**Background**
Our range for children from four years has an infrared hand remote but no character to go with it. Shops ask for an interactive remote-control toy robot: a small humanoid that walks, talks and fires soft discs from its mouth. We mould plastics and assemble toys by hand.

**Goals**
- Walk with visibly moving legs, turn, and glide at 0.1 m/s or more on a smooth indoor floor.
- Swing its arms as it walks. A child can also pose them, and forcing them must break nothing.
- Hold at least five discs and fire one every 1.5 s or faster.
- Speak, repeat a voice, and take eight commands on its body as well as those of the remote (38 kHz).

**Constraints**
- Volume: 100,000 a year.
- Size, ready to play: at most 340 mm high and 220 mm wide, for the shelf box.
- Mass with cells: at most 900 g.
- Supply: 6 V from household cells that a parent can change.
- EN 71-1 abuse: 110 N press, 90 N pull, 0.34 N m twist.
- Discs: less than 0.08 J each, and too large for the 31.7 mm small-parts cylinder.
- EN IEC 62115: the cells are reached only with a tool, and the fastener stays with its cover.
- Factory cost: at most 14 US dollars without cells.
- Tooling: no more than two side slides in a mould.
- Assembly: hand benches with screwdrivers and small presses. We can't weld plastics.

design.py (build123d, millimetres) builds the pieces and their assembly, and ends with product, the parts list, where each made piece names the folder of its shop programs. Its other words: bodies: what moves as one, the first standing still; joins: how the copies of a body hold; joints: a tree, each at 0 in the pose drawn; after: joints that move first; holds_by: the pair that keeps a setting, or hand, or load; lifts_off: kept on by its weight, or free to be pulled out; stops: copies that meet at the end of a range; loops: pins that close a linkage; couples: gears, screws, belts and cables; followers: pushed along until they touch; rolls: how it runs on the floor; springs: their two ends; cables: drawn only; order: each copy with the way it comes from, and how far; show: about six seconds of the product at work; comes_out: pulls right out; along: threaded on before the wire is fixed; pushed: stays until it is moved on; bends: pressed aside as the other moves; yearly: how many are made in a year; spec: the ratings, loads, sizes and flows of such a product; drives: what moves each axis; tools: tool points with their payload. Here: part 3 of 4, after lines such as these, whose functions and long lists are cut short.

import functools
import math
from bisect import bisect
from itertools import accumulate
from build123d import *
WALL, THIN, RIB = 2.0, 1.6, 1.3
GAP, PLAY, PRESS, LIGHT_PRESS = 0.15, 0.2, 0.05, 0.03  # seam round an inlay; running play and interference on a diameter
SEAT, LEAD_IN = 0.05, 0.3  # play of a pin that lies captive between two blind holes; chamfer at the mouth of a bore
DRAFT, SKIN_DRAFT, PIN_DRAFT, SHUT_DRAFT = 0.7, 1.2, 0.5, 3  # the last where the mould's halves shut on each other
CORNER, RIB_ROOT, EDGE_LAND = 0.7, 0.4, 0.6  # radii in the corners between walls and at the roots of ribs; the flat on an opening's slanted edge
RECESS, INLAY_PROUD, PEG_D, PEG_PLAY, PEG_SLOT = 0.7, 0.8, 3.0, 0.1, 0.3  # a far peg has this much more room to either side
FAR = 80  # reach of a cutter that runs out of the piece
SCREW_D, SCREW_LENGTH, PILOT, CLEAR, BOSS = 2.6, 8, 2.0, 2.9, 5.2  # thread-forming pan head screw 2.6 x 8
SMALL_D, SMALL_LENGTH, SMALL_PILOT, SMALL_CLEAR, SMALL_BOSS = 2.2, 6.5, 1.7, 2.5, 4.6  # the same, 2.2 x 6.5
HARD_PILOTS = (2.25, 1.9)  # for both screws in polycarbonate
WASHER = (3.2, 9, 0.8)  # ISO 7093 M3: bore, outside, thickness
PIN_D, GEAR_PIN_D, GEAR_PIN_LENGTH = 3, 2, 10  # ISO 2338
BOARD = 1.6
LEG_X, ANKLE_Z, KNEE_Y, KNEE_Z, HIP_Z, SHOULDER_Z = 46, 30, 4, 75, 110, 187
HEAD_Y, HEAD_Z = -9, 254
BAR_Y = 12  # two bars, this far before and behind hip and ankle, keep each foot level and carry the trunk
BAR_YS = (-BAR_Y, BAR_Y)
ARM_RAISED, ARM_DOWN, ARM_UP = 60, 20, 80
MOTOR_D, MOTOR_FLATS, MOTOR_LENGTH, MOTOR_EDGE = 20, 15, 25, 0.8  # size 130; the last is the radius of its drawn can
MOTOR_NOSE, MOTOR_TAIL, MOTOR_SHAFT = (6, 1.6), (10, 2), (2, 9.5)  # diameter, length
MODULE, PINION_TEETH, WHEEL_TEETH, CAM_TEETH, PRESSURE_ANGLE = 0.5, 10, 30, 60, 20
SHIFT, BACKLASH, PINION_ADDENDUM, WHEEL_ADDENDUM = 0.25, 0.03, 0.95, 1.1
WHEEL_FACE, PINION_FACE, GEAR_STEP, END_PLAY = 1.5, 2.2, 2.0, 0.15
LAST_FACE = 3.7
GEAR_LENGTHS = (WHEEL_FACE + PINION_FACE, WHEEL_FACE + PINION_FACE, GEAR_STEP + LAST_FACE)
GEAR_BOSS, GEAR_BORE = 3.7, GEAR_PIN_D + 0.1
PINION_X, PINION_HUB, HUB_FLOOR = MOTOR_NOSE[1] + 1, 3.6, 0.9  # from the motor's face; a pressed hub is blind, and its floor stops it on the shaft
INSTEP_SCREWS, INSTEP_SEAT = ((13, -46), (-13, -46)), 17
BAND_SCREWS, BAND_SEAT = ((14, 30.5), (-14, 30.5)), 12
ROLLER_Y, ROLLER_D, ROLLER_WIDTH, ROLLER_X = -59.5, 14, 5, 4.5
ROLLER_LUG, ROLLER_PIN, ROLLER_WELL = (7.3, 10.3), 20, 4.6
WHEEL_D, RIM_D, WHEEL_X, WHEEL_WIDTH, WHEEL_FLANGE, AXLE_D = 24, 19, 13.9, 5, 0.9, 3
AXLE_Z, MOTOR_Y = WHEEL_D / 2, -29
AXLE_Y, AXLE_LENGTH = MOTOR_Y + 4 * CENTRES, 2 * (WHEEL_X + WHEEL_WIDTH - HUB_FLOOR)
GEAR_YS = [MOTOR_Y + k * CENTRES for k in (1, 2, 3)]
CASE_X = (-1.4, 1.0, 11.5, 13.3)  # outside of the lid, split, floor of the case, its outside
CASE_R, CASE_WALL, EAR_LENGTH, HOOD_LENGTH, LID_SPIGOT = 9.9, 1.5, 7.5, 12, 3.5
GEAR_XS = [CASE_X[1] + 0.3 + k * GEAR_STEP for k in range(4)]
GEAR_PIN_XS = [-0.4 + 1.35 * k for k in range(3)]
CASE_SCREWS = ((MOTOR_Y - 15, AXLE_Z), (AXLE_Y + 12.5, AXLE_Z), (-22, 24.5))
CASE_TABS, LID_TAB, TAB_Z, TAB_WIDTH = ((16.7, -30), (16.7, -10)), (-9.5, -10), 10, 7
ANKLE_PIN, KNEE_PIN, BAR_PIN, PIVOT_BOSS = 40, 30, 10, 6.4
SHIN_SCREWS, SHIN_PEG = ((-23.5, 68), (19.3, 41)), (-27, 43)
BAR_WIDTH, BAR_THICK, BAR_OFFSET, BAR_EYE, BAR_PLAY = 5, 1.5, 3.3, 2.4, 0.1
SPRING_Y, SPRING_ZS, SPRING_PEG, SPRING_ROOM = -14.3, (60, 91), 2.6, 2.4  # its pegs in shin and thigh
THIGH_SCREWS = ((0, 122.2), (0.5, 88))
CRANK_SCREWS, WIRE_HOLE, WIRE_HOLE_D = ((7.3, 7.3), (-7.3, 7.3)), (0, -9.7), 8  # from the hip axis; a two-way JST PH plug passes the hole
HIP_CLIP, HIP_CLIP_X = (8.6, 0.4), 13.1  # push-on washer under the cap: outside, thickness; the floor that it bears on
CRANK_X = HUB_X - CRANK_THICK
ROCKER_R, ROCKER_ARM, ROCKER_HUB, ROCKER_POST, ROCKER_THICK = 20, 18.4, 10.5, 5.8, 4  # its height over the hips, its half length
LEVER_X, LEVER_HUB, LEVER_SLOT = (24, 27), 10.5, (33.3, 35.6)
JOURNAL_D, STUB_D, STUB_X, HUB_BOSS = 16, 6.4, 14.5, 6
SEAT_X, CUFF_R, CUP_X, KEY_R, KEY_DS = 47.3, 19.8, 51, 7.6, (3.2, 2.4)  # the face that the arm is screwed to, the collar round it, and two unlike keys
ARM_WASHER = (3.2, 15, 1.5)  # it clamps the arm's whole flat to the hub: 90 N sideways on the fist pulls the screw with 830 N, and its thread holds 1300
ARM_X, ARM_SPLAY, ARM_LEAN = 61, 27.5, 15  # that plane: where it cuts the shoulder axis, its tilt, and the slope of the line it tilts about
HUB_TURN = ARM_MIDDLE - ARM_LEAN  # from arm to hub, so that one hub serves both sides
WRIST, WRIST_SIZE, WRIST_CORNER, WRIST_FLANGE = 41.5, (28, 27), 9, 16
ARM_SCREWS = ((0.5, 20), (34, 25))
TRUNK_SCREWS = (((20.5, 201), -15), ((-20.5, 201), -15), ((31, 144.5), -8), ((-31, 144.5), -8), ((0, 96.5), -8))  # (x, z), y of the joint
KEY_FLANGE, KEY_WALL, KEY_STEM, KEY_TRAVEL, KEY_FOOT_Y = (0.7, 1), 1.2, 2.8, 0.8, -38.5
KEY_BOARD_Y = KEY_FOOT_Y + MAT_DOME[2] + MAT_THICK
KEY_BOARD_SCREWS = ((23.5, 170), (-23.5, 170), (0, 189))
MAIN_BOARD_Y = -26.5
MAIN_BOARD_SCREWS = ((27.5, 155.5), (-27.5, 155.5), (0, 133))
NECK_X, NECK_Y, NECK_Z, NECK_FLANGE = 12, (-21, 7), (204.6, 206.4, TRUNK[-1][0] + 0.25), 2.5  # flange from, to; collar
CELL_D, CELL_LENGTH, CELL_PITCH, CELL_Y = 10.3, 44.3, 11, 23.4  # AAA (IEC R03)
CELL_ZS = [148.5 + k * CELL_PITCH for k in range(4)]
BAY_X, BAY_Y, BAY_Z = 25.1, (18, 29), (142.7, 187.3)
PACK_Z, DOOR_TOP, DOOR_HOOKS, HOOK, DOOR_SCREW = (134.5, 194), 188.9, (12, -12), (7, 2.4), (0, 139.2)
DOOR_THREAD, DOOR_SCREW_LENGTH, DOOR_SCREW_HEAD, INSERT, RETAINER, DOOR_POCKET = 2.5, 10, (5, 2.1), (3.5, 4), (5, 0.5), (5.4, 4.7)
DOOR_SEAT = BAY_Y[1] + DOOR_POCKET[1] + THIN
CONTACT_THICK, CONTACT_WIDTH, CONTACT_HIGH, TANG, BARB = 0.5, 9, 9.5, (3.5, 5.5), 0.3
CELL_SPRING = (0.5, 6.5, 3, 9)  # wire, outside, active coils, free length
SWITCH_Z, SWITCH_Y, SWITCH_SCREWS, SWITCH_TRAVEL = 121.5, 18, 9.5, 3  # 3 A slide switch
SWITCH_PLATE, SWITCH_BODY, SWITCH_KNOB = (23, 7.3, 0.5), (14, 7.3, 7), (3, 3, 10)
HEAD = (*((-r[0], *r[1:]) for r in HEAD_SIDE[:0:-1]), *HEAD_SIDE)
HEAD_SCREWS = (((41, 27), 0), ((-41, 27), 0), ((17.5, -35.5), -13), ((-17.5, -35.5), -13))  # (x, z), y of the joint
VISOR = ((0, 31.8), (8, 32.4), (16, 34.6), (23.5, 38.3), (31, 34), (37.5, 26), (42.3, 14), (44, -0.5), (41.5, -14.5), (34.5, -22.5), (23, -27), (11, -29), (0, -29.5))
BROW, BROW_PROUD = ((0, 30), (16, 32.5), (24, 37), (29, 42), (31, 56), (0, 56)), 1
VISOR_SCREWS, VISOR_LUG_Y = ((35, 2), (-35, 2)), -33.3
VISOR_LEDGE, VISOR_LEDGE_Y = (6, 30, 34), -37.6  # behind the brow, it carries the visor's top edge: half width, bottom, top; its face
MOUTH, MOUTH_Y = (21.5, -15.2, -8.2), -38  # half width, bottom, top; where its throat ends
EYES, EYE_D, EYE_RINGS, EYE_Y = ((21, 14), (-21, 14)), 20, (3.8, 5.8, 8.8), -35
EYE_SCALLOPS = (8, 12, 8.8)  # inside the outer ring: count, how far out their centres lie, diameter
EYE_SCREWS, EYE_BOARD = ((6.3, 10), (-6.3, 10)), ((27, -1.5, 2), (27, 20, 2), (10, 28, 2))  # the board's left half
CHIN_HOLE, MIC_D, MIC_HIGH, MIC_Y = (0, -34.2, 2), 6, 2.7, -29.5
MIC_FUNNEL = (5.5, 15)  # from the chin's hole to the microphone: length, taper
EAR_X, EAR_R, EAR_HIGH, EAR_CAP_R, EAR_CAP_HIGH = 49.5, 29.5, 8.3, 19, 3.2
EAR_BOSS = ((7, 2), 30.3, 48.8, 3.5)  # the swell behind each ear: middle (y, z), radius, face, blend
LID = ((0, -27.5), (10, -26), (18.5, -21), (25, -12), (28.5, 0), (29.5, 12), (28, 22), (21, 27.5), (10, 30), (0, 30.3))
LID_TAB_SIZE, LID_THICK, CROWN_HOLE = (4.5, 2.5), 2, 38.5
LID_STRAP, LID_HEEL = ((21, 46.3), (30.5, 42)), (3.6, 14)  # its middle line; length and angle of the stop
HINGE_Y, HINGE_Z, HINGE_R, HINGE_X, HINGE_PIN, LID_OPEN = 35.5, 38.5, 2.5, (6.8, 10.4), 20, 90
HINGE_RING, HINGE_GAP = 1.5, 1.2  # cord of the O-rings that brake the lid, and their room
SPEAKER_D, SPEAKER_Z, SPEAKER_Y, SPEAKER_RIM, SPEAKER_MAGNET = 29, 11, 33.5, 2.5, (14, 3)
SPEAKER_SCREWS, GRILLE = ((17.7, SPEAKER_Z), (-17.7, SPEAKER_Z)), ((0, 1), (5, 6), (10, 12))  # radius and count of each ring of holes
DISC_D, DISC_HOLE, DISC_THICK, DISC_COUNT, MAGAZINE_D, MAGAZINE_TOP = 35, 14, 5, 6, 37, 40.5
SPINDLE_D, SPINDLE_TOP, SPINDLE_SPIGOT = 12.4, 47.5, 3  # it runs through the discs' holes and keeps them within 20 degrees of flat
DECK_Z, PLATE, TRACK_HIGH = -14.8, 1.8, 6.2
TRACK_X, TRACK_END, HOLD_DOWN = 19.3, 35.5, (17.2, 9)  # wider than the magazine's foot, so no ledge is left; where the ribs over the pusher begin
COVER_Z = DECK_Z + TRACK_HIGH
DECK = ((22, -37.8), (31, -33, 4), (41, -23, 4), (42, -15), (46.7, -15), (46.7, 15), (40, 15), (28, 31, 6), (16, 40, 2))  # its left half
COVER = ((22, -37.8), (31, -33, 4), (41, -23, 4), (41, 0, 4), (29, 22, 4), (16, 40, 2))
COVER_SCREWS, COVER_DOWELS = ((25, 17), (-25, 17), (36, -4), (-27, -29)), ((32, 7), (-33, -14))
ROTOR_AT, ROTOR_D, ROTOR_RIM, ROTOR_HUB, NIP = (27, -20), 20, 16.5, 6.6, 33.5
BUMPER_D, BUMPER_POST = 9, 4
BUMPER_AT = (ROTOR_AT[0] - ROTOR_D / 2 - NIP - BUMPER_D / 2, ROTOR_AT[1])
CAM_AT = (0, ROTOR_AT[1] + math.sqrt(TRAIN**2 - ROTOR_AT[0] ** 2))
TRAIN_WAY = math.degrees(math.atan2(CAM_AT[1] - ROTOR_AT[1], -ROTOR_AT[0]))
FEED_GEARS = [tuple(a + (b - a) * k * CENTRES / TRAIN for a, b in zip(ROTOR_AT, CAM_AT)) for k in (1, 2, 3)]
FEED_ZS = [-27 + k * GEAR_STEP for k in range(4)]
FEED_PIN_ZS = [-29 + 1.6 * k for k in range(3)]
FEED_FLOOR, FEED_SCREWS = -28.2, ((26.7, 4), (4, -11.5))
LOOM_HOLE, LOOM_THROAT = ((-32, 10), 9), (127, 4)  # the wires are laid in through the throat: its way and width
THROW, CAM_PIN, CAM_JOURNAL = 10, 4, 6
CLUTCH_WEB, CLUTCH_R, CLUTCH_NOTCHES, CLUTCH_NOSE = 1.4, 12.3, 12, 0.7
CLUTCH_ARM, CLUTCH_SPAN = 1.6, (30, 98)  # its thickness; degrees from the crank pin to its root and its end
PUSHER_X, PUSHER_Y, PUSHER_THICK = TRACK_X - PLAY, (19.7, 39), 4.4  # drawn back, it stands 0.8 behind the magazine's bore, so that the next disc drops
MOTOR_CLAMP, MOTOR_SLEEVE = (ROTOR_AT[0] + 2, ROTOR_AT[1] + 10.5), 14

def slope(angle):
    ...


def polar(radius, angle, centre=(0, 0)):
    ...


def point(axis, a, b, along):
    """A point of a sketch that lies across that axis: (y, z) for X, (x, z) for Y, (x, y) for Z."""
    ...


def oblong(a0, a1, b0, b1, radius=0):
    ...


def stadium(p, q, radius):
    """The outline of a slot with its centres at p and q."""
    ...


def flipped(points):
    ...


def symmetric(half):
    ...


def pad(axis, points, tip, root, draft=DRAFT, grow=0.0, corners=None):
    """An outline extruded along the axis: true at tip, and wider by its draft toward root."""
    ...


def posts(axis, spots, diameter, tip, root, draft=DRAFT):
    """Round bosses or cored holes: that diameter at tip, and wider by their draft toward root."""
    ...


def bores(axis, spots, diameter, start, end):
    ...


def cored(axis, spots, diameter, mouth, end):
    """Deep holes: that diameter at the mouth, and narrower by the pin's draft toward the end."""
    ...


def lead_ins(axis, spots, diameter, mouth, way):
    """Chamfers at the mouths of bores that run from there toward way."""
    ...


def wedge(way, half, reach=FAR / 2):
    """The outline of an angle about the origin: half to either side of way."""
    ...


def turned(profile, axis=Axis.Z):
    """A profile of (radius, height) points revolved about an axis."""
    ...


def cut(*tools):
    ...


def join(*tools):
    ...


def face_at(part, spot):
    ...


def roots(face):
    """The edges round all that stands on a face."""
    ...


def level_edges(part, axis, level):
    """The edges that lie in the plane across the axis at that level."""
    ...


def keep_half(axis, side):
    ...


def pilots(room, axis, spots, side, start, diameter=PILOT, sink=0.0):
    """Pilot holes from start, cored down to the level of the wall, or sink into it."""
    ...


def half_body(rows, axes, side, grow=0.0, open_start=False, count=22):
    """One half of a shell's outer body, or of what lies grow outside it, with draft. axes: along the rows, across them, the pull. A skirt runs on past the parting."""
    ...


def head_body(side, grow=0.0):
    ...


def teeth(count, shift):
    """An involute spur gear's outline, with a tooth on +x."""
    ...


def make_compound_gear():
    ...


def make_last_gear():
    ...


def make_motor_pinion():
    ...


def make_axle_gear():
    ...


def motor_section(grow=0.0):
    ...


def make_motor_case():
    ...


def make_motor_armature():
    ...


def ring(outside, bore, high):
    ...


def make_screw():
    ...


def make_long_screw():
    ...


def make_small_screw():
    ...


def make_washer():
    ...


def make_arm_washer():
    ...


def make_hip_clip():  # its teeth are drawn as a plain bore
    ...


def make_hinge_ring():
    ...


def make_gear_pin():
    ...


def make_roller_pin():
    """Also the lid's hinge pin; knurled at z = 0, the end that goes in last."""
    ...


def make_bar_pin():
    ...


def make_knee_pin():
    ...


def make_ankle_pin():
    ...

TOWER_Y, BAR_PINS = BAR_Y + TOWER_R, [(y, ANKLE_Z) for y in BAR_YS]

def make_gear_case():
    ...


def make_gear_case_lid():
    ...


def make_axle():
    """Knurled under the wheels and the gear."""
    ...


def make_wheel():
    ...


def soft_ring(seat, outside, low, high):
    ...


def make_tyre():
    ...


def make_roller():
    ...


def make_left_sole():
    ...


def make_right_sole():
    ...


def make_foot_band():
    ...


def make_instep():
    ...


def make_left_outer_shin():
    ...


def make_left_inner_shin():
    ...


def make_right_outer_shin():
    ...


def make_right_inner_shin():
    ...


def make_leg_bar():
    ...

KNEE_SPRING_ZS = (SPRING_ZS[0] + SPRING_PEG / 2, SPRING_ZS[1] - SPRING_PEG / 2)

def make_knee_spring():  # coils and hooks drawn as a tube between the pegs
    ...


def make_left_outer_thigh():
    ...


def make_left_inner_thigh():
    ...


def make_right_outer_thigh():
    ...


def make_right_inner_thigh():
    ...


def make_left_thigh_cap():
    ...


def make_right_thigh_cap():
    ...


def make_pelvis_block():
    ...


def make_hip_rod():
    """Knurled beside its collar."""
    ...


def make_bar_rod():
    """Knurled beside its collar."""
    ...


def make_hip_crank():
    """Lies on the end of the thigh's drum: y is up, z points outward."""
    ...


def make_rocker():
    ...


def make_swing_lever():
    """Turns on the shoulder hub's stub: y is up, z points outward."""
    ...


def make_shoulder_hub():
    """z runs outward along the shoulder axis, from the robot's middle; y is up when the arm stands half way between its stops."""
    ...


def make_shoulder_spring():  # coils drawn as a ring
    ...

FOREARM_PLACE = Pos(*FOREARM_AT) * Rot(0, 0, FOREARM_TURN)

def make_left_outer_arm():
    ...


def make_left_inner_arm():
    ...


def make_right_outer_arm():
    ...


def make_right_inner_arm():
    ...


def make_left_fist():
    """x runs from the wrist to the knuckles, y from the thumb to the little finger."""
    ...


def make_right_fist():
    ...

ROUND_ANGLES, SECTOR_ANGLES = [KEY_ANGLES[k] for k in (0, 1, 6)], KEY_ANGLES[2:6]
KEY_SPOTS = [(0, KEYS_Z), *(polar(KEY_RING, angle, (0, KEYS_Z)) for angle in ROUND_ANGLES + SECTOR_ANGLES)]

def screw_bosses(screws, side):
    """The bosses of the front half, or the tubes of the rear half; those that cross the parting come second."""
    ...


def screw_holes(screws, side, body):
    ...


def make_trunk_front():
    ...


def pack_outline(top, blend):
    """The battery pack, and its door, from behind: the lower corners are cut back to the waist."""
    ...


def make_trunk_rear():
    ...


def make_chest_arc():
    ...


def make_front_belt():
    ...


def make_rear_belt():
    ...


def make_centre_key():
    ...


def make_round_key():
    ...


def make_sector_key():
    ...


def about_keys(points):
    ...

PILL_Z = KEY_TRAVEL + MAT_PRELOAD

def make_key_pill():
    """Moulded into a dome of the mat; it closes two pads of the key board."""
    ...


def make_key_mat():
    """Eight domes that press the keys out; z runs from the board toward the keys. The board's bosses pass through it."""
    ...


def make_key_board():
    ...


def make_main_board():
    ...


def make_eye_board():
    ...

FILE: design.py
# ================================================================ battery bay
def make_battery_door():
    top = BAY_Y[1]
    with BuildPart() as part:
        add(pad("Y", pack_outline(DOOR_TOP + PLAY, 3), top + WALL, top, grow=-PLAY))
        fillet(part.faces().sort_by(Axis.Y)[-1].edges(), 0.4)
        join([pad("Y", oblong(x - HOOK[0] / 2, x + HOOK[0] / 2, DOOR_TOP - 1, DOOR_TOP + HOOK[1], 0.5), top + THIN, top) for x in DOOR_HOOKS])
        join([pad("Y", stadium((-9, z), (9, z), 0.6), top + WALL + 0.6, top + 1, 5) for z in (DOOR_TOP - 8, DOOR_TOP - 11, DOOR_TOP - 14)])
        join(posts("Y", [DOOR_SCREW], DOOR_POCKET[0] + 2 * RIB, DOOR_SEAT, top + 1))
        cut(posts("Y", [DOOR_SCREW], DOOR_POCKET[0], top + DOOR_POCKET[1], top - 1), bores("Y", [DOOR_SCREW], DOOR_THREAD + PLAY, 0, FAR))
    return part.part


def make_door_screw():
    (head, high), shank = DOOR_SCREW_HEAD, DOOR_THREAD / 2
    with BuildPart() as part:
        add(turned(((0, -DOOR_SCREW_LENGTH), (shank - LEAD_IN, -DOOR_SCREW_LENGTH), (shank, LEAD_IN - DOOR_SCREW_LENGTH), (shank, 0), (head / 2, 0), (head / 2, 0.45 * high), (0.29 * head, high), (0, high))))
        with BuildSketch(Plane.XY.offset(high)):
            Rectangle(DOOR_THREAD, DOOR_THREAD / 5)
            Rectangle(DOOR_THREAD / 5, DOOR_THREAD)
        extrude(amount=-high / 2, mode=Mode.SUBTRACT)
    return part.part


def make_door_insert():
    with BuildPart() as part:
        Cylinder(INSERT[0] / 2, INSERT[1], align=(Align.CENTER, Align.CENTER, Align.MAX))
        Hole(DOOR_THREAD / 2)
    return part.part


def make_door_retainer():  # its lips, which grip the thread, are drawn as a plain bore
    return ring(RETAINER[0], DOOR_THREAD - PRESS, RETAINER[1])


def contact_outline(places, tang):
    """A contact plate that stands on the round at the foot of the bay's wall, with a barbed tang through the floor under each cell; y is up from the floor."""
    left, right, half, under = places[0] - CONTACT_WIDTH / 2, places[-1] + CONTACT_WIDTH / 2, TANG[0] / 2, -THIN - 0.2
    flank = ((half, CORNER, 0.3), (half, under, 0.1), (half + BARB, under), (half - BARB, -tang, 0.6))
    tangs = [(x + p[0], *p[1:]) for x in places for p in (*flipped(flank), *flank[::-1])]
    return ((left, CORNER, 0.5), *tangs, (right, CORNER, 0.5), (right, CONTACT_HIGH, 1.5), (left, CONTACT_HIGH, 1.5))


END_CONTACT, BRIDGE_CONTACT = contact_outline((0,), TANG[1]), contact_outline((-CELL_PITCH / 2, CELL_PITCH / 2), TANG[1] - 1.5)
SOLDER_EYE = ((0, 1.8 - TANG[1]), 1.2)


def make_end_contact():
    with BuildPart() as part:
        add(pad("Z", END_CONTACT, 0, CONTACT_THICK, 0))
        with Locations(SOLDER_EYE[0]):
            Hole(SOLDER_EYE[1] / 2)
    return part.part


def make_bridge_contact():
    with BuildPart() as part:
        add(pad("Z", BRIDGE_CONTACT, 0, CONTACT_THICK, 0))
    return part.part


CELL_ROOM = BAY_X - CONTACT_THICK
CELL_SPRING_FITTED = 2 * CELL_ROOM - CELL_LENGTH


def make_cell_spring():  # coils drawn as a ring
    wire, outside, _, _ = CELL_SPRING
    return ring(outside, outside - 2 * wire, CELL_SPRING_FITTED)


def make_cell():
    with BuildPart() as part:
        Cylinder(CELL_D / 2, CELL_LENGTH - 1.2, align=(Align.CENTER, Align.CENTER, Align.MIN))
        chamfer(part.edges().filter_by(GeomType.CIRCLE), 0.4)
        Cylinder(1.85, CELL_LENGTH, align=(Align.CENTER, Align.CENTER, Align.MIN))
    return part.part


SWITCH_PINS, SWITCH_PIN_LENGTH = (-4.5, 0, 4.5), 3


def make_switch_body():
    with BuildPart() as part:
        Box(*SWITCH_PLATE, align=(Align.CENTER, Align.CENTER, Align.MIN))
        Box(*SWITCH_BODY, align=(Align.CENTER, Align.CENTER, Align.MAX))
        with Locations([(x, 0, -SWITCH_BODY[2]) for x in SWITCH_PINS]):
            Box(0.5, 1.5, SWITCH_PIN_LENGTH, align=(Align.CENTER, Align.CENTER, Align.MAX))
        with GridLocations(2 * SWITCH_SCREWS, 0, 2, 1):
            Hole(SMALL_D / 2 + 0.05)
        Box(SWITCH_KNOB[0] + SWITCH_TRAVEL, SWITCH_KNOB[1] + 0.1, 2, mode=Mode.SUBTRACT)
        with Locations((0, 0, -2)):
            Box(SWITCH_KNOB[0] + SWITCH_TRAVEL + 2.2, SWITCH_KNOB[1] + 1.1, 2.1, mode=Mode.SUBTRACT)
    return part.part


def make_switch_slider():
    with BuildPart() as part:
        with Locations((0, 0, -2)):
            Box(SWITCH_KNOB[0] + 2, SWITCH_KNOB[1] + 1, 2)
            Box(*SWITCH_KNOB[:2], SWITCH_KNOB[2] + 2.5, align=(Align.CENTER, Align.CENTER, Align.MIN))
    return part.part


# ================================================================ head
def visor_outline(grow=0.0, draft=0):
    return pad("Y", symmetric(VISOR), -18, -FAR * 0.7, draft, grow, corners=VISOR[3:4])


def neck(side):
    """The bore for the wires, then the tube with the flange and the collar that grip the trunk's roof."""
    end, (bottom, top, seat) = NECK_Y[side > 0] - HEAD_Y, (z - HEAD_Z for z in NECK_Z)
    wide, tip = NECK_X + NECK_FLANGE, end + side * NECK_FLANGE
    return (pad("Y", oblong(THIN - NECK_X, NECK_X - THIN, bottom - 1.2, -36), -side, end - side * WALL, -SHUT_DRAFT), pad("Y", oblong(-NECK_X, NECK_X, top - 0.5, -38), end, 0),
            pad("Y", oblong(-wide, wide, bottom, top), tip, 0, 0.6), pad("Y", oblong(-wide, wide, seat, -37.5), tip, 0, 0.6))


def crown_hole():
    return bores("Z", [(0, 0)], CROWN_HOLE, 30, FAR)


def ear_holes():
    return [hole for k in (1, -1) for hole in bores("X", [(0, 0)], BOSS + 0.8, k * 40, k * FAR)]


def deck_slots(side):
    """Ribs on the end walls with a slot for each wing of the launcher's deck."""
    wing, bottom = DECK[5], DECK_Z - PLATE
    ribs = [pad("Y", oblong(k * (wing[0] - 2.7), k * (EAR_X + 1), bottom - RIB - 0.2, DECK_Z + RIB + 0.2), 0, side * FAR / 2, 0.5) for k in (1, -1)]
    return [rib.cut(pad("Y", oblong(-FAR, FAR, bottom - 0.03, DECK_Z + 0.03), side * (wing[1] + 0.1), -side, 0.5)) for rib in ribs]


def ear_bosses(inset=0.0):
    (y, z), radius, face, blend = EAR_BOSS
    profile = ((0, face - 16), (radius - inset, face - 16), (radius - inset, face - inset, blend - inset), (0, face - inset))
    return [turned(profile, Axis((0, y - face * slope(SKIN_DRAFT), z), (k, slope(SKIN_DRAFT), 0))) for k in (1, -1)]


def head_outside(side):
    with BuildPart() as brow:
        add(head_body(side, BROW_PROUD))
        add(pad("Y", symmetric(BROW), side * FAR * 0.7, -side), mode=Mode.INTERSECT)
    with BuildPart() as part:
        add(head_body(side))
        add(brow.part)
        if side > 0:
            join(ear_bosses())
        keep_half("Y", side)
        join(*neck(side)[1:])
    return part.part


def visor_lugs():
    return [pad("Y", oblong(x - math.copysign(3.5, x), math.copysign(VISOR[7][0] + 1, x), z - 4, z + 4, 1), VISOR_LUG_Y, VISOR_LUG_Y + WALL, 0) for x, z in VISOR_SCREWS]


def visor_ledge(grow=0.0):
    wide, bottom, top = VISOR_LEDGE
    return pad("Y", oblong(-wide, wide, bottom, top, 1), VISOR_LEDGE_Y + WALL, VISOR_LEDGE_Y, grow=grow)


def head_room(side):
    """The inside of a half, rounded where its shell meets the end walls."""
    with BuildPart() as room:
        add(head_body(side, -WALL))
        fillet([max(end.edges(), key=lambda edge: edge.length) for end in room.faces().filter_by(GeomType.PLANE)], WALL)
    return room.part


def make_head_front():
    side, chin = -1, [CHIN_HOLE[:2]]
    with BuildPart() as room:
        add(head_room(side))
        cut(deck_slots(side), screw_bosses(HEAD_SCREWS, side)[0], posts("Y", chin, MIC_D + 2 * RIB, MIC_Y + MIC_HIGH, -FAR * 0.7))
    with BuildPart() as part:
        add(head_outside(side))
        cut(room.part)
        cut(visor_outline(GAP, DRAFT))
        join(visor_lugs(), visor_ledge())
        cut(neck(side)[0], crown_hole(), ear_holes(), screw_holes(HEAD_SCREWS, side, head_body), bores("Y", VISOR_SCREWS, SMALL_CLEAR, -20, -FAR))
        cut(bores("Y", chin, MIC_D + PEG_PLAY, MIC_Y, -20), bores("Y", chin, CHIN_HOLE[2], -20, -FAR), posts("Y", chin, CHIN_HOLE[2] - 0.1, MIC_Y - MIC_FUNNEL[0], MIC_Y + 0.1, MIC_FUNNEL[1]))
    return part.part


def hinge_hole(diameter):
    return bores("X", [(HINGE_Y, HINGE_Z)], diameter, -HINGE_PIN / 2 - 0.5, HINGE_PIN / 2 + 1)

def make_head_rear():
    side, inside, speaker = 1, head_body(1, -WALL), [(0, SPEAKER_Z)]
    tubes, tube_ends = screw_bosses(HEAD_SCREWS, side)
    with BuildPart() as sound_room:
        join(posts("Y", speaker, SPEAKER_D - 3, FAR * 0.7, 20, 1))
        add(head_body(side, -WALL - 0.1), mode=Mode.INTERSECT)
        fillet(sound_room.edges().filter_by(GeomType.BSPLINE), CORNER)
    with BuildPart() as room:
        add(head_room(side))
        cut(posts("Y", speaker, SPEAKER_D + 2 * RIB + PLAY, SPEAKER_Y - SPEAKER_RIM, FAR * 0.7), posts("Y", SPEAKER_SCREWS, BOSS, SPEAKER_Y - SPEAKER_RIM, FAR * 0.7))
        fillet(roots(max(room.faces(), key=lambda face: face.area)), CORNER)
        join(ear_bosses(WALL))
        cut(deck_slots(side), tubes)
        add(sound_room.part)
    with BuildPart() as part:
        add(head_outside(side))
        join([pad("Y", oblong(k * HINGE_X[0], k * HINGE_X[1], HINGE_Z - 8, HINGE_Z + HINGE_R, 1), HINGE_Y + HINGE_R, HINGE_Y - 9.5) for k in (1, -1)])
        cut(room.part)
        join(tube_ends)
        cut(neck(side)[0], crown_hole(), ear_holes(), screw_holes(HEAD_SCREWS, side, head_body), hinge_hole(GEAR_PIN_D - LIGHT_PRESS))
        cut(posts("Y", speaker, SPEAKER_D + PLAY, SPEAKER_Y, 20, 1), pilots(inside, "Y", SPEAKER_SCREWS, side, SPEAKER_Y - SPEAKER_RIM))
        cut(bores("Y", [polar(radius, 360 * k / count, speaker[0]) for radius, count in GRILLE for k in range(count)], PILOT, SPEAKER_Y, FAR))
    return part.part


def mouth(grow=0.0, reach=MOUTH_Y):
    wide, bottom, top = MOUTH
    return pad("Y", oblong(-wide, wide, bottom, top, 1), reach, -FAR * 0.7, grow=grow)


def make_visor():
    inside = head_body(-1, -WALL)
    with BuildPart() as room:
        add(inside)
        cut(mouth(RIB + 0.2), posts("Y", VISOR_SCREWS, BOSS, VISOR_LUG_Y, -FAR * 0.7), posts("Y", EYE_SCREWS, BOSS, EYE_Y - THIN, -FAR * 0.7))
    with BuildPart() as part:
        add(head_body(-1))
        add(visor_outline(), mode=Mode.INTERSECT)
        cut(room.part)
        cut([pad("Y", oblong(x - math.copysign(4, x), math.copysign(FAR, x), z - 4.3, z + 4.3), VISOR_LUG_Y, 0, 0) for x, z in VISOR_SCREWS], visor_ledge(PLAY))
        cut(mouth(reach=MOUTH_Y + 1), bores("Y", EYES, EYE_D + PLAY, 0, -FAR), pilots(inside, "Y", VISOR_SCREWS, -1, VISOR_LUG_Y, HARD_PILOTS[1]), pilots(inside, "Y", EYE_SCREWS, -1, EYE_Y, HARD_PILOTS[0]))
    return part.part


def make_eyes():
    """Both lenses on one bridge."""
    with BuildPart() as rings:
        for radius in EYE_RINGS:
            join([outer.cut(inner) for outer, inner in zip(bores("Y", EYES, 2 * radius + 0.5, EYE_Y, -FAR * 0.7), bores("Y", EYES, 2 * radius - 0.5, 0, -FAR))])
        count, out, size = EYE_SCALLOPS
        for eye in EYES:
            with BuildSketch(Plane.XZ.offset(-EYE_Y)):
                with Locations(eye):
                    with PolarLocations(out, count, 180 / count):
                        Circle(size / 2)
                    Circle(EYE_RINGS[-1], mode=Mode.INTERSECT)
            extrude(amount=FAR * 0.7 + EYE_Y)
        cut(head_body(-1, -0.05))
    with BuildPart() as hollows:
        join(posts("Y", EYES, EYE_D - 2 * THIN - 0.4, -FAR * 0.6, EYE_Y + 1))
        add(head_body(-1, -THIN), mode=Mode.INTERSECT)
        fillet(hollows.edges().filter_by(GeomType.BSPLINE), CORNER)
    with BuildPart() as part:
        join(posts("Y", EYES, EYE_D - 0.35, -FAR * 0.6, EYE_Y - 1))
        add(head_body(-1, 0.3), mode=Mode.INTERSECT)
        join(posts("Y", EYES, EYE_D + 1.5, EYE_Y - THIN, EYE_Y, 2), pad("Y", oblong(-EYES[0][0], EYES[0][0], EYE_SCREWS[0][1] - 4, EYE_SCREWS[0][1] + 4), EYE_Y - THIN, EYE_Y, 2))
        cut(hollows.part, rings.part, bores("Y", EYE_SCREWS, CLEAR, 0, -FAR))
    return part.part


def make_ear_ring():
    """z runs outward from the head's end wall."""
    tube = BOSS / 2 + 0.3
    with BuildPart() as part:
        with BuildSketch(Plane.XZ):
            with BuildLine():
                outside = Spline((EAR_R, 0), (EAR_R - 2.6, EAR_HIGH * 0.55), (EAR_CAP_R + 0.5, EAR_HIGH))
                inside = Spline((EAR_CAP_R, EAR_HIGH - PLATE), (EAR_R - 3.9, EAR_HIGH * 0.38), (EAR_R - WALL, 0))
                Polyline(outside @ 1, (tube + 0.1, EAR_HIGH), (tube, 0), (tube + RIB, 0), (tube + RIB + 0.1, EAR_HIGH - PLATE), inside @ 0)
                Line(inside @ 1, outside @ 0)
            make_face()
        revolve(axis=Axis.Z)
    return part.part


def make_ear_cap():
    top, foot = EAR_HIGH + EAR_CAP_HIGH, -WALL - 0.1
    with BuildPart() as part:
        add(turned(((0, top), (EAR_CAP_R - 0.1, top - 0.2, 1.4), (EAR_CAP_R, EAR_HIGH), (EAR_CAP_R - THIN, EAR_HIGH), (EAR_CAP_R - THIN - 0.1, top - PLATE), (BOSS / 2 + 0.25, top - PLATE), (BOSS / 2 + 0.1, foot),
                    (PILOT / 2, foot), (PILOT / 2 - 0.11, top - PLATE), (0, top - PLATE))))
    return part.part


def crown_body(grow):
    """The top of the head as one surface."""
    return half_body(tuple((x, -front, rear, top, top, n) for x, _, top, front, rear, _, n in HEAD), "XYZ", 1, grow)


def under_lid(side, grow=0.0):
    with BuildPart() as part:
        add(head_body(side, BROW_PROUD + 0.15 + 0.05 * side + grow))
        keep_half("Y", side)
    return part.part


def lid_outside():
    (wide, long), knuckle, front = LID_TAB_SIZE, HINGE_X[0] - HINGE_GAP + 0.1, LID[0][1]
    with BuildPart() as plan:
        add(pad("Z", symmetric(LID), FAR * 0.7, 30, corners=()))
        add(pad("Z", oblong(-wide, wide, front - long, front + 5, long), FAR * 0.7, 30, grow=-0.2))
        cut([pad("Z", oblong(k * knuckle, k * (HINGE_X[1] + 0.5), HINGE_Y - 8.5, FAR), 30, FAR, 0) for k in (1, -1)])
    with BuildPart() as part:
        add(crown_body(BROW_PROUD + 0.2 + LID_THICK))
        add(plan.part, mode=Mode.INTERSECT)
        # Knuckle, and the heel that stops the open lid
        hinge = (HINGE_Y, HINGE_Z)
        join(bores("X", [hinge], 2 * HINGE_R, -knuckle + 0.1, knuckle - 0.1))
        for k, ends in enumerate((LID_STRAP, (LID_STRAP[1], hinge))):
            add(pad("X", stadium(*ends, 1.9 - 0.1 * k), -knuckle + 0.2 + 0.1 * k, knuckle - 0.2 - 0.1 * k, 0))
        add(pad("X", stadium(hinge, polar(*LID_HEEL, hinge), 0.9), -knuckle + 0.4, knuckle - 0.4, 0))
    return part.part


def make_crown_lid():
    with BuildPart() as part:
        add(lid_outside())
        cut(under_lid(-1))
        cut(under_lid(1))
        cut(hinge_hole(GEAR_PIN_D + PLAY))
    return part.part


def make_speaker():
    with BuildPart() as part:
        add(turned(((0, -SPEAKER_RIM - SPEAKER_MAGNET[1]), (SPEAKER_MAGNET[0] / 2, -SPEAKER_RIM - SPEAKER_MAGNET[1]), (SPEAKER_MAGNET[0] / 2, -SPEAKER_RIM), (SPEAKER_D / 2, -SPEAKER_RIM), (SPEAKER_D / 2, 0),
                    (SPEAKER_D / 2 - 1.5, 0), (5, -1.5), (0, -0.7))))
    return part.part


def make_microphone():
    with BuildPart() as part:
        Cylinder(MIC_D / 2, MIC_HIGH, align=(Align.CENTER, Align.CENTER, Align.MIN))
    return part.part


# ================================================================ launcher
def loom_way():
    (spot, hole), (way, throat) = LOOM_HOLE, LOOM_THROAT
    return [*bores("Z", [spot], hole, FEED_FLOOR, 0), pad("Z", stadium(spot, polar(FAR / 4, way, spot), throat / 2), FEED_FLOOR, 0, 0)]


def make_deck():
    bottom = DECK_Z - PLATE
    with BuildPart() as walls:
        join([pad("Z", oblong(k * (TRACK_X + 0.1), k * (TRACK_X + RIB + 0.1), DECK[0][1] + 0.2, TRACK_END), COVER_Z, DECK_Z - 0.5) for k in (1, -1)])
        cut(posts("Z", [ROTOR_AT], ROTOR_D + 2, bottom, 0), posts("Z", [BUMPER_AT], BUMPER_D + 1.5, bottom, 0))
    with BuildPart() as part:
        add(pad("Z", symmetric(DECK), bottom, DECK_Z, 0, grow=2 * CORNER))
        join(walls.part, posts("Z", COVER_SCREWS, BOSS, COVER_Z, DECK_Z - 0.5))
        join(posts("Z", COVER_DOWELS, PEG_D + 1, COVER_Z, DECK_Z - 0.5), bores("Z", COVER_DOWELS, PEG_D, DECK_Z, COVER_Z + PLATE))
        fillet(roots(face_at(part, (0, 0, DECK_Z))), RIB_ROOT)
        add(pad("Z", symmetric(DECK), FEED_FLOOR, 0, 0), mode=Mode.INTERSECT)
        join(posts("Z", [BUMPER_AT], BUMPER_POST, COVER_Z, DECK_Z - 0.5))
        join(posts("Z", FEED_SCREWS, BOSS, FEED_FLOOR, bottom + 0.5), posts("Z", [CAM_AT], 2 * THROW + CAM_PIN + 3.6, FEED_ZS[3] + LAST_FACE + END_PLAY, bottom + 0.5))
        for spot, z, length, pin in zip(FEED_GEARS, FEED_ZS, GEAR_LENGTHS, FEED_PIN_ZS):
            join(posts("Z", [spot], GEAR_PIN_D + 2 * RIB, z + length + END_PLAY, bottom + 0.5))
            cut(bores("Z", [spot], GEAR_PIN_D + SEAT, FEED_FLOOR, pin + GEAR_PIN_LENGTH + 0.1), lead_ins("Z", [spot], GEAR_PIN_D + SEAT, z + length + END_PLAY, 1))
        cut(bores("Z", [CAM_AT], 2 * THROW + CAM_PIN + 0.8, FEED_FLOOR, DECK_Z), bores("Z", [ROTOR_AT], ROTOR_HUB + 0.8, FEED_FLOOR, DECK_Z), loom_way())
        cut(cored("Z", COVER_SCREWS, PILOT, COVER_Z, bottom - 1), cored("Z", FEED_SCREWS, PILOT, FEED_FLOOR, bottom))
    return part.part


def make_magazine():
    top, origin = COVER_Z + PLATE, [(0, 0)]
    seat = Plane((*ROTOR_AT, top))
    with BuildPart() as part:
        add(pad("Z", symmetric(COVER), COVER_Z, top, 0, grow=2 * CORNER))
        extrude(seat * motor_section(RIB + 0.25), MOTOR_SLEEVE, taper=DRAFT)
        join(posts("Z", origin, MAGAZINE_D + 2 * THIN, MAGAZINE_TOP, top - 0.5, 0.5))
        fillet(roots(face_at(part, (*COVER_SCREWS[1], top))), CORNER)
        add(pad("Z", symmetric(COVER), DECK_Z, FAR, 0), mode=Mode.INTERSECT)
        join(posts("Z", [MOTOR_CLAMP], BOSS, top + MOTOR_LENGTH, top - 0.5, 0.5))
        extrude(seat.offset(MOTOR_SLEEVE + 1) * motor_section(0.25), -MOTOR_SLEEVE - 1, taper=DRAFT, mode=Mode.SUBTRACT)
        fillet(face_at(part, seat.origin).edges(), CORNER)
        join([pad("Z", oblong(k * HOLD_DOWN[0], k * (HOLD_DOWN[0] + RIB), HOLD_DOWN[1], TRACK_END), DECK_Z + PUSHER_THICK + 0.25, COVER_Z + 0.5) for k in (1, -1)])
        cut(posts("Z", origin, MAGAZINE_D, MAGAZINE_TOP + 0.01, COVER_Z - 0.01, 0.5), bores("Z", [ROTOR_AT], MOTOR_NOSE[0] + 0.1, DECK_Z, 0), loom_way())
        cut(bores("Z", COVER_DOWELS, PEG_D + GAP, DECK_Z, 0), lead_ins("Z", COVER_DOWELS, PEG_D + GAP, COVER_Z, 1))
        cut(bores("Z", COVER_SCREWS, CLEAR, DECK_Z, 0), cored("Z", [MOTOR_CLAMP], PILOT, top + MOTOR_LENGTH, top + 5))
    return part.part


def make_disc_spindle():
    """Closes the magazine. It is lifted out by its top to load the discs, and the shut lid keeps it in."""
    rod, bore, cap, spigot = SPINDLE_D / 2, SPINDLE_D / 2 - THIN, CROWN_HOLE / 2 - PLAY, MAGAZINE_D / 2 - PLAY
    lean, under, over = (MAGAZINE_TOP - COVER_Z) * slope(PIN_DRAFT + 0.05), MAGAZINE_TOP - SPINDLE_SPIGOT, MAGAZINE_TOP + THIN
    with BuildPart() as part:
        add(turned(((0, COVER_Z), (rod - lean, COVER_Z, 2), (rod, MAGAZINE_TOP), (spigot - RIB - 0.1, MAGAZINE_TOP), (spigot - RIB, under), (spigot - LEAD_IN, under), (spigot, under + 1), (spigot, MAGAZINE_TOP), (cap, MAGAZINE_TOP),
                    (cap, over), (rod + 0.1, over, 0.5), (rod, SPINDLE_TOP, 0.6), (bore + 0.1, SPINDLE_TOP), (bore - lean, COVER_Z + THIN, 0.5), (0, COVER_Z + THIN))))
    return part.part


GEAR_TRAY = stadium(polar(4, TRAIN_WAY, ROTOR_AT), CAM_AT, CASE_R + 0.2)


def make_gear_tray():
    bottom = FEED_FLOOR - PLATE
    middle = lambda spot: polar(sum((a - b) * c for a, b, c in zip(spot, ROTOR_AT, polar(1, TRAIN_WAY))), TRAIN_WAY, ROTOR_AT)
    with BuildPart() as part:
        add(pad("Z", GEAR_TRAY, FEED_ZS[3] - 0.4, bottom))
        join([pad("Z", stadium(spot, middle(spot), BOSS / 2 + 0.7), bottom, FEED_FLOOR, 0) for spot in FEED_SCREWS])
        cut(pad("Z", GEAR_TRAY, FEED_FLOOR, 0, grow=-CASE_WALL))
        join(posts("Z", [CAM_AT], CAM_JOURNAL + 2 * CASE_WALL, FEED_ZS[3] - END_PLAY, bottom + 1))
        fillet(face_at(part, (*FEED_GEARS[1], FEED_FLOOR)).edges(), CORNER)
        for spot, z, pin in zip(FEED_GEARS, FEED_ZS, FEED_PIN_ZS):
            join(posts("Z", [spot], GEAR_BOSS, z - END_PLAY, bottom + 1, 0.5))
            cut(bores("Z", [spot], GEAR_PIN_D + SEAT, pin - 0.1, 0), lead_ins("Z", [spot], GEAR_PIN_D + SEAT, z - END_PLAY, -1))
        cut(posts("Z", [CAM_AT], CAM_JOURNAL + PLAY / 2, bottom, 0, PIN_DRAFT), lead_ins("Z", [CAM_AT], CAM_JOURNAL + 1.5 * PLAY, FEED_ZS[3] - END_PLAY, -1), bores("Z", FEED_SCREWS, CLEAR, -FAR, 0))
    return part.part


ROTOR_ZS = (DECK_Z + 0.5, COVER_Z - 0.6)


def make_rotor():
    """It runs on the motor's shaft alone, which is pressed in down to a step."""
    (low, high), rim, hub = ROTOR_ZS, ROTOR_RIM / 2, ROTOR_HUB / 2
    pinion, shaft_end = FEED_ZS[0] - 0.4, COVER_Z + PLATE - MOTOR_SHAFT[1]
    with BuildPart() as part:
        add(turned(((0, pinion + 3), (hub - 0.12, pinion + 3), (hub, low), (rim + 0.8, low), (rim + 0.8, low + WHEEL_FLANGE), (rim, low + WHEEL_FLANGE), (rim - 0.05, high), (rim - RIB, high), (rim - RIB - 0.1, low + THIN, 0.4),
                    (hub - 0.4, low + THIN, 0.4), (hub - 0.5, high), (0, high))))
        extrude(Plane.XY.offset(pinion) * teeth(PINION_TEETH, SHIFT), 3)
        cut(bores("Z", [(0, 0)], MOTOR_SHAFT[0] - PRESS, shaft_end, 0), lead_ins("Z", [(0, 0)], MOTOR_SHAFT[0] - PRESS, high, -1), cored("Z", [(0, 0)], MOTOR_SHAFT[0] - 0.5, shaft_end, pinion + 4))
    return part.part


def make_rotor_tyre():
    return soft_ring(ROTOR_RIM, ROTOR_D, ROTOR_ZS[0] + WHEEL_FLANGE, ROTOR_ZS[1])


def make_bumper():
    return soft_ring(BUMPER_POST, BUMPER_D, 0, TRACK_HIGH - 0.4)


def clutch_nose(angle, grow=0.0):
    """A V that stands out of the clutch's rim, toward that angle."""
    tip, root = CLUTCH_R + CLUTCH_NOSE + grow, CLUTCH_R - 0.5
    half = tip - root + 0.15
    return [polar(math.hypot(x, y), angle + math.degrees(math.atan2(y, x))) for x, y in ((root, -half), (tip, -0.15), (tip, 0.15), (root, half))]


def make_clutch_gear():
    with BuildPart() as part:
        extrude(teeth(CAM_TEETH, -SHIFT).rotate(Axis.Z, FEED_TURNS[3] - 90), LAST_FACE)
        with BuildSketch(Plane.XY.offset(CLUTCH_WEB)):
            Circle(CLUTCH_R)
            for k in range(CLUTCH_NOTCHES):
                Polygon(*clutch_nose(360 * k / CLUTCH_NOTCHES, SEAT), align=None)
        extrude(amount=LAST_FACE, mode=Mode.SUBTRACT)
        Hole((CAM_JOURNAL + 1.5 * PLAY) / 2)
        cut(lead_ins("Z", [(0, 0)], CAM_JOURNAL + 1.5 * PLAY, CLUTCH_WEB, -1))
    return part.part


CAM_FOOT = FEED_FLOOR - PLATE - END_PLAY


def make_feed_cam():
    """Lies in the clutch gear, in that gear's frame: a plate with the crank pin, two spring arms and a journal."""
    (root, end), rim, foot = CLUTCH_SPAN, CLUTCH_R - PLAY, CAM_FOOT - FEED_ZS[3]
    with BuildPart() as part:
        with BuildSketch(Plane.XY.offset(CLUTCH_WEB)):
            Circle(rim)
            Circle(rim - CLUTCH_ARM, mode=Mode.SUBTRACT)
            Polygon(*wedge(180, 180 - end), align=None, mode=Mode.SUBTRACT)
            Circle(rim - 2 * CLUTCH_ARM)
            add(Circle(rim - CLUTCH_ARM / 2, mode=Mode.PRIVATE) & Polygon(*wedge(0, root), align=None, mode=Mode.PRIVATE))
            for angle in (90, -90):
                Polygon(*clutch_nose(angle), align=None)
        extrude(amount=LAST_FACE - CLUTCH_WEB - 0.1)
        join(posts("Z", [(0, 0)], CAM_JOURNAL - 0.1, foot, CLUTCH_WEB + 1, PIN_DRAFT), posts("Z", [(THROW, 0)], CAM_PIN - 0.05, DECK_Z + PUSHER_THICK - 0.3 - FEED_ZS[3], CLUTCH_WEB + 1, PIN_DRAFT))
        cut(cored("Z", [(0, 0)], PILOT, foot, CLUTCH_WEB))
    return part.part


def make_pusher():
    front, back = PUSHER_Y
    slot, half = CAM_AT[1] + THROW, (CAM_PIN + PLAY) / 2
    with BuildPart() as part:
        add(pad("Z", symmetric(((PUSHER_X, front, 1), (PUSHER_X, back, 2.5))), 0, PUSHER_THICK, -1))
        chamfer(level_edges(part, "Z", 0), RIB_ROOT)  # clears the roots of the track's walls
        cut([pad("Z", oblong(k * RIB / 2, k * (PUSHER_X - WALL), *span, 0.5), PUSHER_THICK - THIN, -1) for k in (1, -1) for span in ((front + THIN, slot - half - THIN), (slot + half + THIN, back - THIN))])
        cut([pad("Z", oblong(k * (THROW + half + WALL), k * (PUSHER_X - WALL), slot - half, slot + half, 0.5), PUSHER_THICK - THIN, -1) for k in (1, -1)])
        cut(pad("Z", stadium((-THROW - 0.3, slot), (THROW + 0.3, slot), half), -1, PUSHER_THICK + 1, 0.5))
    return part.part


def make_disc():
    return ring(DISC_D, DISC_HOLE, DISC_THICK)


# ================================================================ places
SIDES = (1, -1)  # left, right
LEFT, RIGHT = LEGS = [Pos(side * LEG_X, 0, 0) for side in SIDES]
IN_HEAD = Pos(0, HEAD_Y, HEAD_Z)


def facing(axis, spot, along, way, turn=0):
    """Puts a piece with its own z along the axis, toward way, and its own y up."""
    sideways = {"X": (0, way, 0), "Y": (-way, 0, 0), "Z": (1, 0, 0)}[axis]
    return Location(Plane(point(axis, *spot, along), sideways, point(axis, 0, 0, way))) * Rot(0, 0, turn)


def phases(way, counts):
    """The turn of each wheel of a straight train, so that it meshes with the pinion before it."""
    return list(accumulate(counts, lambda turn, count: way + 180 - (180 - (way - turn) * PINION_TEETH) / count, initial=0))[1:]


def shoulder(side):
    return Pos(0, 0, SHOULDER_Z) * Rot(ARM_LEAN - ARM_RAISED * (side > 0), 0, 0)


def arm_place(side):
    return shoulder(side) * facing("X", (0, 0), side * ARM_X, 1, 180) * Rot(side * ARM_SPLAY, 0, 0)


LEFT_ARM, RIGHT_ARM = ARMS = [arm_place(side) for side in SIDES]
AT_WRIST = FOREARM_PLACE * Pos(WRIST, 0, 0)
FOOT_TURNS, FEED_TURNS = phases(0, [WHEEL_TEETH] * 4), phases(TRAIN_WAY, [WHEEL_TEETH] * 3 + [CAM_TEETH])
FOOT_MOTOR, LAUNCH_MOTOR = facing("X", (MOTOR_Y, AXLE_Z), CASE_X[0], 1), IN_HEAD * facing("Z", ROTOR_AT, COVER_Z + PLATE, -1)
MOTORS = [*(leg * FOOT_MOTOR for leg in LEGS), LAUNCH_MOTOR]
WHEELS = [leg * facing("X", (AXLE_Y, AXLE_Z), k * WHEEL_X, k) for leg in LEGS for k in SIDES]
GEARS = [*([leg * facing("X", (y, AXLE_Z), x, 1, turn) for y, x, turn in zip(GEAR_YS, GEAR_XS, FOOT_TURNS)] for leg in LEGS),
         [IN_HEAD * facing("Z", spot, z, 1, turn) for spot, z, turn in zip(FEED_GEARS, FEED_ZS, FEED_TURNS)]]
GEAR_PINS = [*(leg * facing("X", (y, AXLE_Z), x, 1) for leg in LEGS for y, x in zip(GEAR_YS, GEAR_PIN_XS)), *(IN_HEAD * Pos(*spot, z) for spot, z in zip(FEED_GEARS, FEED_PIN_ZS))]
CELL_WAYS = (1, -1, 1, -1)  # where each cell's plus points along x
ROCKER_Z = HIP_Z + ROCKER_R
# Screws with a washer under the head: rocker, shoulder springs, ears, speaker, launcher motor, feed cam
WASHERS = [Pos(0, 0, ROCKER_Z + ROCKER_THICK / 2 + END_PLAY), *(facing("X", (0, SHOULDER_Z), side * STUB_X, -side) for side in SIDES),
           *(IN_HEAD * facing("X", (0, 0), side * (EAR_X - WALL - 0.1), -side) for side in SIDES), *(IN_HEAD * facing("Y", spot, SPEAKER_Y - SPEAKER_RIM, -1) for spot in SPEAKER_SCREWS),
           IN_HEAD * Pos(*MOTOR_CLAMP, COVER_Z + PLATE + MOTOR_LENGTH), IN_HEAD * facing("Z", CAM_AT, CAM_FOOT, -1)]
ON_MAT, ON_CAM = facing("Y", KEY_SPOTS[0], KEY_BOARD_Y, -1), IN_HEAD * facing("Z", CAM_AT, FEED_ZS[3], 1, 90)


def bay_wall(side, z):
    return facing("X", (BAY_Y[0], z), side * CELL_ROOM, side, -90 * side)


if __name__ == "__main__":
    fixing, small_fixing, washer, gear_pin, long_pin = make_screw(), make_small_screw(), make_washer(), make_gear_pin(), make_roller_pin()
    gear_case, gear_case_lid, compound_gear, motor_pinion, axle_gear = make_gear_case(), make_gear_case_lid(), make_compound_gear(), make_motor_pinion(), make_axle_gear()
    motor_case, motor_armature, axle, wheel, tyre, roller = make_motor_case(), make_motor_armature(), make_axle(), make_wheel(), make_tyre(), make_roller()
    foot_band, instep, leg_bar, bar_pin, ankle_pin, knee_pin = make_foot_band(), make_instep(), make_leg_bar(), make_bar_pin(), make_ankle_pin(), make_knee_pin()
    hip_crank, swing_lever, shoulder_hub, shoulder_spring = make_hip_crank(), make_swing_lever(), make_shoulder_hub(), make_shoulder_spring()
    round_key, sector_key, end_contact, bridge_contact, cell_spring, cell = make_round_key(), make_sector_key(), make_end_contact(), make_bridge_contact(), make_cell_spring(), make_cell()
    ear_ring, ear_cap, disc, last_gear, long_fixing, hinge_ring = make_ear_ring(), make_ear_cap(), make_disc(), make_last_gear(), make_long_screw(), make_hinge_ring()
    bar_rod, hip_clip, knee_spring, arm_washer, key_pill = make_bar_rod(), make_hip_clip(), make_knee_spring(), make_arm_washer(), make_key_pill()
    assembly = Compound(children=[
        Pos() * make_trunk_front(),  # Trunk front-1
        Pos() * make_trunk_rear(),  # Trunk rear-1
        *[facing("Y", spot, joint + THIN, 1) * fixing for spot, joint in TRUNK_SCREWS],  # Trunk screw
        Pos() * make_chest_arc(),  # Chest arc-1
        Pos() * make_front_belt(),  # Front belt-1
        Pos() * make_rear_belt(),  # Rear belt-1
        facing("Y", KEY_SPOTS[0], KEY_FOOT_Y, -1) * make_centre_key(),  # Centre key-1
        *[facing("Y", spot, KEY_FOOT_Y, -1) * round_key for spot in KEY_SPOTS[1:4]],  # Round key
        *[facing("Y", KEY_SPOTS[0], KEY_FOOT_Y, -1, angle) * sector_key for angle in SECTOR_ANGLES],  # Sector key
        ON_MAT * make_key_mat(),  # Key mat-1
        *[ON_MAT * Pos(*spot, PILL_Z) * key_pill for spot in about_keys(KEY_SPOTS)],  # Key pill
        facing("Y", KEY_SPOTS[0], KEY_BOARD_Y + BOARD, -1) * make_key_board(),  # Key board-1
        *[facing("Y", spot, KEY_BOARD_Y + BOARD, 1) * small_fixing for spot in KEY_BOARD_SCREWS],  # Key board screw
        facing("Y", KEY_SPOTS[0], MAIN_BOARD_Y, 1) * make_main_board(),  # Main board-1
        *[facing("Y", spot, MAIN_BOARD_Y + BOARD, 1) * small_fixing for spot in MAIN_BOARD_SCREWS],  # Main board screw
        facing("Y", (0, SWITCH_Z), SWITCH_Y, 1) * make_switch_body(),  # Switch body-1
        facing("Y", (SWITCH_TRAVEL / 2, SWITCH_Z), SWITCH_Y, 1) * make_switch_slider(),  # Switch slider-1
        *[facing("Y", (side * SWITCH_SCREWS, SWITCH_Z), SWITCH_Y, -1) * small_fixing for side in SIDES],  # Switch screw
        *[bay_wall(-1, z) * end_contact for z in (CELL_ZS[0], CELL_ZS[-1])],  # End contact
        *[bay_wall(way, z + CELL_PITCH / 2) * bridge_contact for way, z in zip(CELL_WAYS, CELL_ZS[:-1])],  # Bridge contact
        *[facing("X", (CELL_Y, z), -way * CELL_ROOM, way) * cell_spring for way, z in zip(CELL_WAYS, CELL_ZS)],  # Cell spring
        *[facing("X", (CELL_Y, z), way * (CELL_ROOM - CELL_LENGTH), way) * cell for way, z in zip(CELL_WAYS, CELL_ZS)],  # Cell
        Pos() * make_battery_door(),  # Battery door-1
        facing("Y", DOOR_SCREW, DOOR_SEAT, 1) * make_door_screw(),  # Door screw-1
        facing("Y", DOOR_SCREW, BAY_Y[1] + SEAT, 1) * make_door_retainer(),  # Door retainer-1
        facing("Y", DOOR_SCREW, BAY_Y[1], 1) * make_door_insert(),  # Door insert-1
        Pos() * make_pelvis_block(),  # Pelvis block-1
        facing("X", (0, HIP_Z), 0, 1) * make_hip_rod(),  # Hip rod-1
        *[facing("X", (y, HIP_Z), 0, 1) * bar_rod for y in BAR_YS],  # Bar rod
        *[facing("X", (0, HIP_Z), side * (LEG_X + HIP_CLIP_X + END_PLAY), side) * hip_clip for side in SIDES],  # Hip clip
        Pos(0, 0, ROCKER_Z) * make_rocker(),  # Rocker-1
        *[place * washer for place in WASHERS],  # Washer
        *[place * Pos(0, 0, WASHER[2]) * fixing for place in WASHERS],  # Washer screw
        *[facing("X", (0, HIP_Z), side * CRANK_X, side) * hip_crank for side in SIDES],  # Hip crank
        *[facing("X", (y, HIP_Z + z), side * CRANK_X, -side) * fixing for side in SIDES for y, z in CRANK_SCREWS],  # Crank screw
        LEFT * make_left_outer_thigh(),  # Left outer thigh-1
        LEFT * make_left_inner_thigh(),  # Left inner thigh-1
        LEFT * make_left_thigh_cap(),  # Left thigh cap-1
        RIGHT * make_right_outer_thigh(),  # Right outer thigh-1
        RIGHT * make_right_inner_thigh(),  # Right inner thigh-1
        RIGHT * make_right_thigh_cap(),  # Right thigh cap-1
        *[leg * facing("X", spot, -side * THIN, -side) * fixing for side, leg in zip(SIDES, LEGS) for spot in THIGH_SCREWS],  # Thigh screw
        *[leg * facing("X", (KNEE_Y, KNEE_Z), -KNEE_PIN / 2, 1) * knee_pin for leg in LEGS],  # Knee pin
        LEFT * make_left_outer_shin(),  # Left outer shin-1
        LEFT * make_left_inner_shin(),  # Left inner shin-1
        RIGHT * make_right_outer_shin(),  # Right outer shin-1
        RIGHT * make_right_inner_shin(),  # Right inner shin-1
        *[leg * facing("X", spot, -side * THIN, -side) * fixing for side, leg in zip(SIDES, LEGS) for spot in SHIN_SCREWS],  # Shin screw
        *[leg * facing("X", (0, ANKLE_Z), -ANKLE_PIN / 2, 1) * ankle_pin for leg in LEGS],  # Ankle pin
        *[leg * facing("X", (way * BAR_Y, ANKLE_Z), -way * BAR_THICK / 2, way, 90) * leg_bar for leg in LEGS for way in (-1, 1)],  # Leg bar

        *[leg * facing("X", spot, -BAR_PIN / 2, 1) * bar_pin for leg in LEGS for spot in BAR_PINS],  # Bar pin
        *[leg * Pos(0, SPRING_Y, KNEE_SPRING_ZS[0]) * knee_spring for leg in LEGS],  # Knee spring
        LEFT * make_left_sole(),  # Left sole-1
        RIGHT * make_right_sole(),  # Right sole-1
        *[leg * foot_band for leg in LEGS],  # Foot band
        *[leg * facing("Z", spot, BAND_SEAT - THIN, -1) * fixing for leg in LEGS for spot in BAND_SCREWS],  # Band screw
        *[leg * instep for leg in LEGS],  # Instep
        *[leg * facing("Z", spot, INSTEP_SEAT - THIN, -1) * fixing for leg in LEGS for spot in INSTEP_SCREWS],  # Instep screw
        *[leg * facing("X", (ROLLER_Y, ROLLER_D / 2), k * (ROLLER_X - ROLLER_WIDTH / 2), k) * roller for leg in LEGS for k in SIDES],  # Roller
        *[leg * facing("X", (ROLLER_Y, ROLLER_D / 2), -side * ROLLER_PIN / 2, side) * long_pin for leg, side in zip(LEGS, SIDES)],  # Roller pin
        *[leg * gear_case for leg in LEGS],  # Gear case
        *[leg * gear_case_lid for leg in LEGS],  # Gear case lid
        *[leg * facing("X", spot, CASE_X[0], -1) * fixing for leg in LEGS for spot in CASE_SCREWS],  # Case screw
        *[leg * Pos(*spot, TAB_Z + WALL) * fixing for leg in LEGS for spot in (*CASE_TABS, LID_TAB)],  # Tab screw
        *[place * motor_case for place in MOTORS],  # Motor case
        *[place * motor_armature for place in MOTORS],  # Motor armature
        *[leg * facing("X", (MOTOR_Y, AXLE_Z), CASE_X[0] + PINION_X, 1) * motor_pinion for leg in LEGS],  # Motor pinion
        *[place * compound_gear for places in GEARS for place in places[:2]],  # Compound gear
        *[places[2] * last_gear for places in GEARS],  # Last gear
        *[place * gear_pin for place in GEAR_PINS],  # Gear pin
        *[leg * facing("X", (AXLE_Y, AXLE_Z), GEAR_XS[3], 1, FOOT_TURNS[3]) * axle_gear for leg in LEGS],  # Axle gear
        *[leg * facing("X", (AXLE_Y, AXLE_Z), 0, 1) * axle for leg in LEGS],  # Axle
        *[place * wheel for place in WHEELS],  # Wheel
        *[place * tyre for place in WHEELS],  # Tyre
        *[facing("X", (0, SHOULDER_Z), side * LEVER_X[0], side) * swing_lever for side in SIDES],  # Swing lever
        *[facing("X", (0, SHOULDER_Z), side * STUB_X, side) * shoulder_spring for side in SIDES],  # Shoulder spring
        *[shoulder(side) * Rot(HUB_TURN, 0, 0) * facing("X", (0, 0), 0, side) * shoulder_hub for side in SIDES],  # Shoulder hub
        *[facing("X", (0, SHOULDER_Z), side * (SEAT_X + WALL), side) * arm_washer for side in SIDES],  # Arm washer
        *[facing("X", (0, SHOULDER_Z), side * (SEAT_X + WALL + ARM_WASHER[2]), side) * long_fixing for side in SIDES],  # Hub screw
        LEFT_ARM * make_left_outer_arm(),  # Left outer arm-1
        LEFT_ARM * make_left_inner_arm(),  # Left inner arm-1
        LEFT_ARM * AT_WRIST * make_left_fist(),  # Left fist-1
        RIGHT_ARM * make_right_outer_arm(),  # Right outer arm-1
        RIGHT_ARM * make_right_inner_arm(),  # Right inner arm-1
        RIGHT_ARM * AT_WRIST * make_right_fist(),  # Right fist-1
        *[arm * facing("Z", spot, -side * THIN, -side) * fixing for side, arm in zip(SIDES, ARMS) for spot in ARM_SCREWS],  # Arm screw
        IN_HEAD * make_head_front(),  # Head front-1
        IN_HEAD * make_head_rear(),  # Head rear-1
        *[IN_HEAD * facing("Y", spot, joint + THIN, 1) * fixing for spot, joint in HEAD_SCREWS],  # Head screw
        IN_HEAD * make_visor(),  # Visor-1
        *[IN_HEAD * facing("Y", spot, VISOR_LUG_Y + WALL, 1) * small_fixing for spot in VISOR_SCREWS],  # Visor screw
        IN_HEAD * make_eyes(),  # Eyes-1
        IN_HEAD * facing("Y", (0, 0), EYE_Y + BOARD, -1) * make_eye_board(),  # Eye board-1
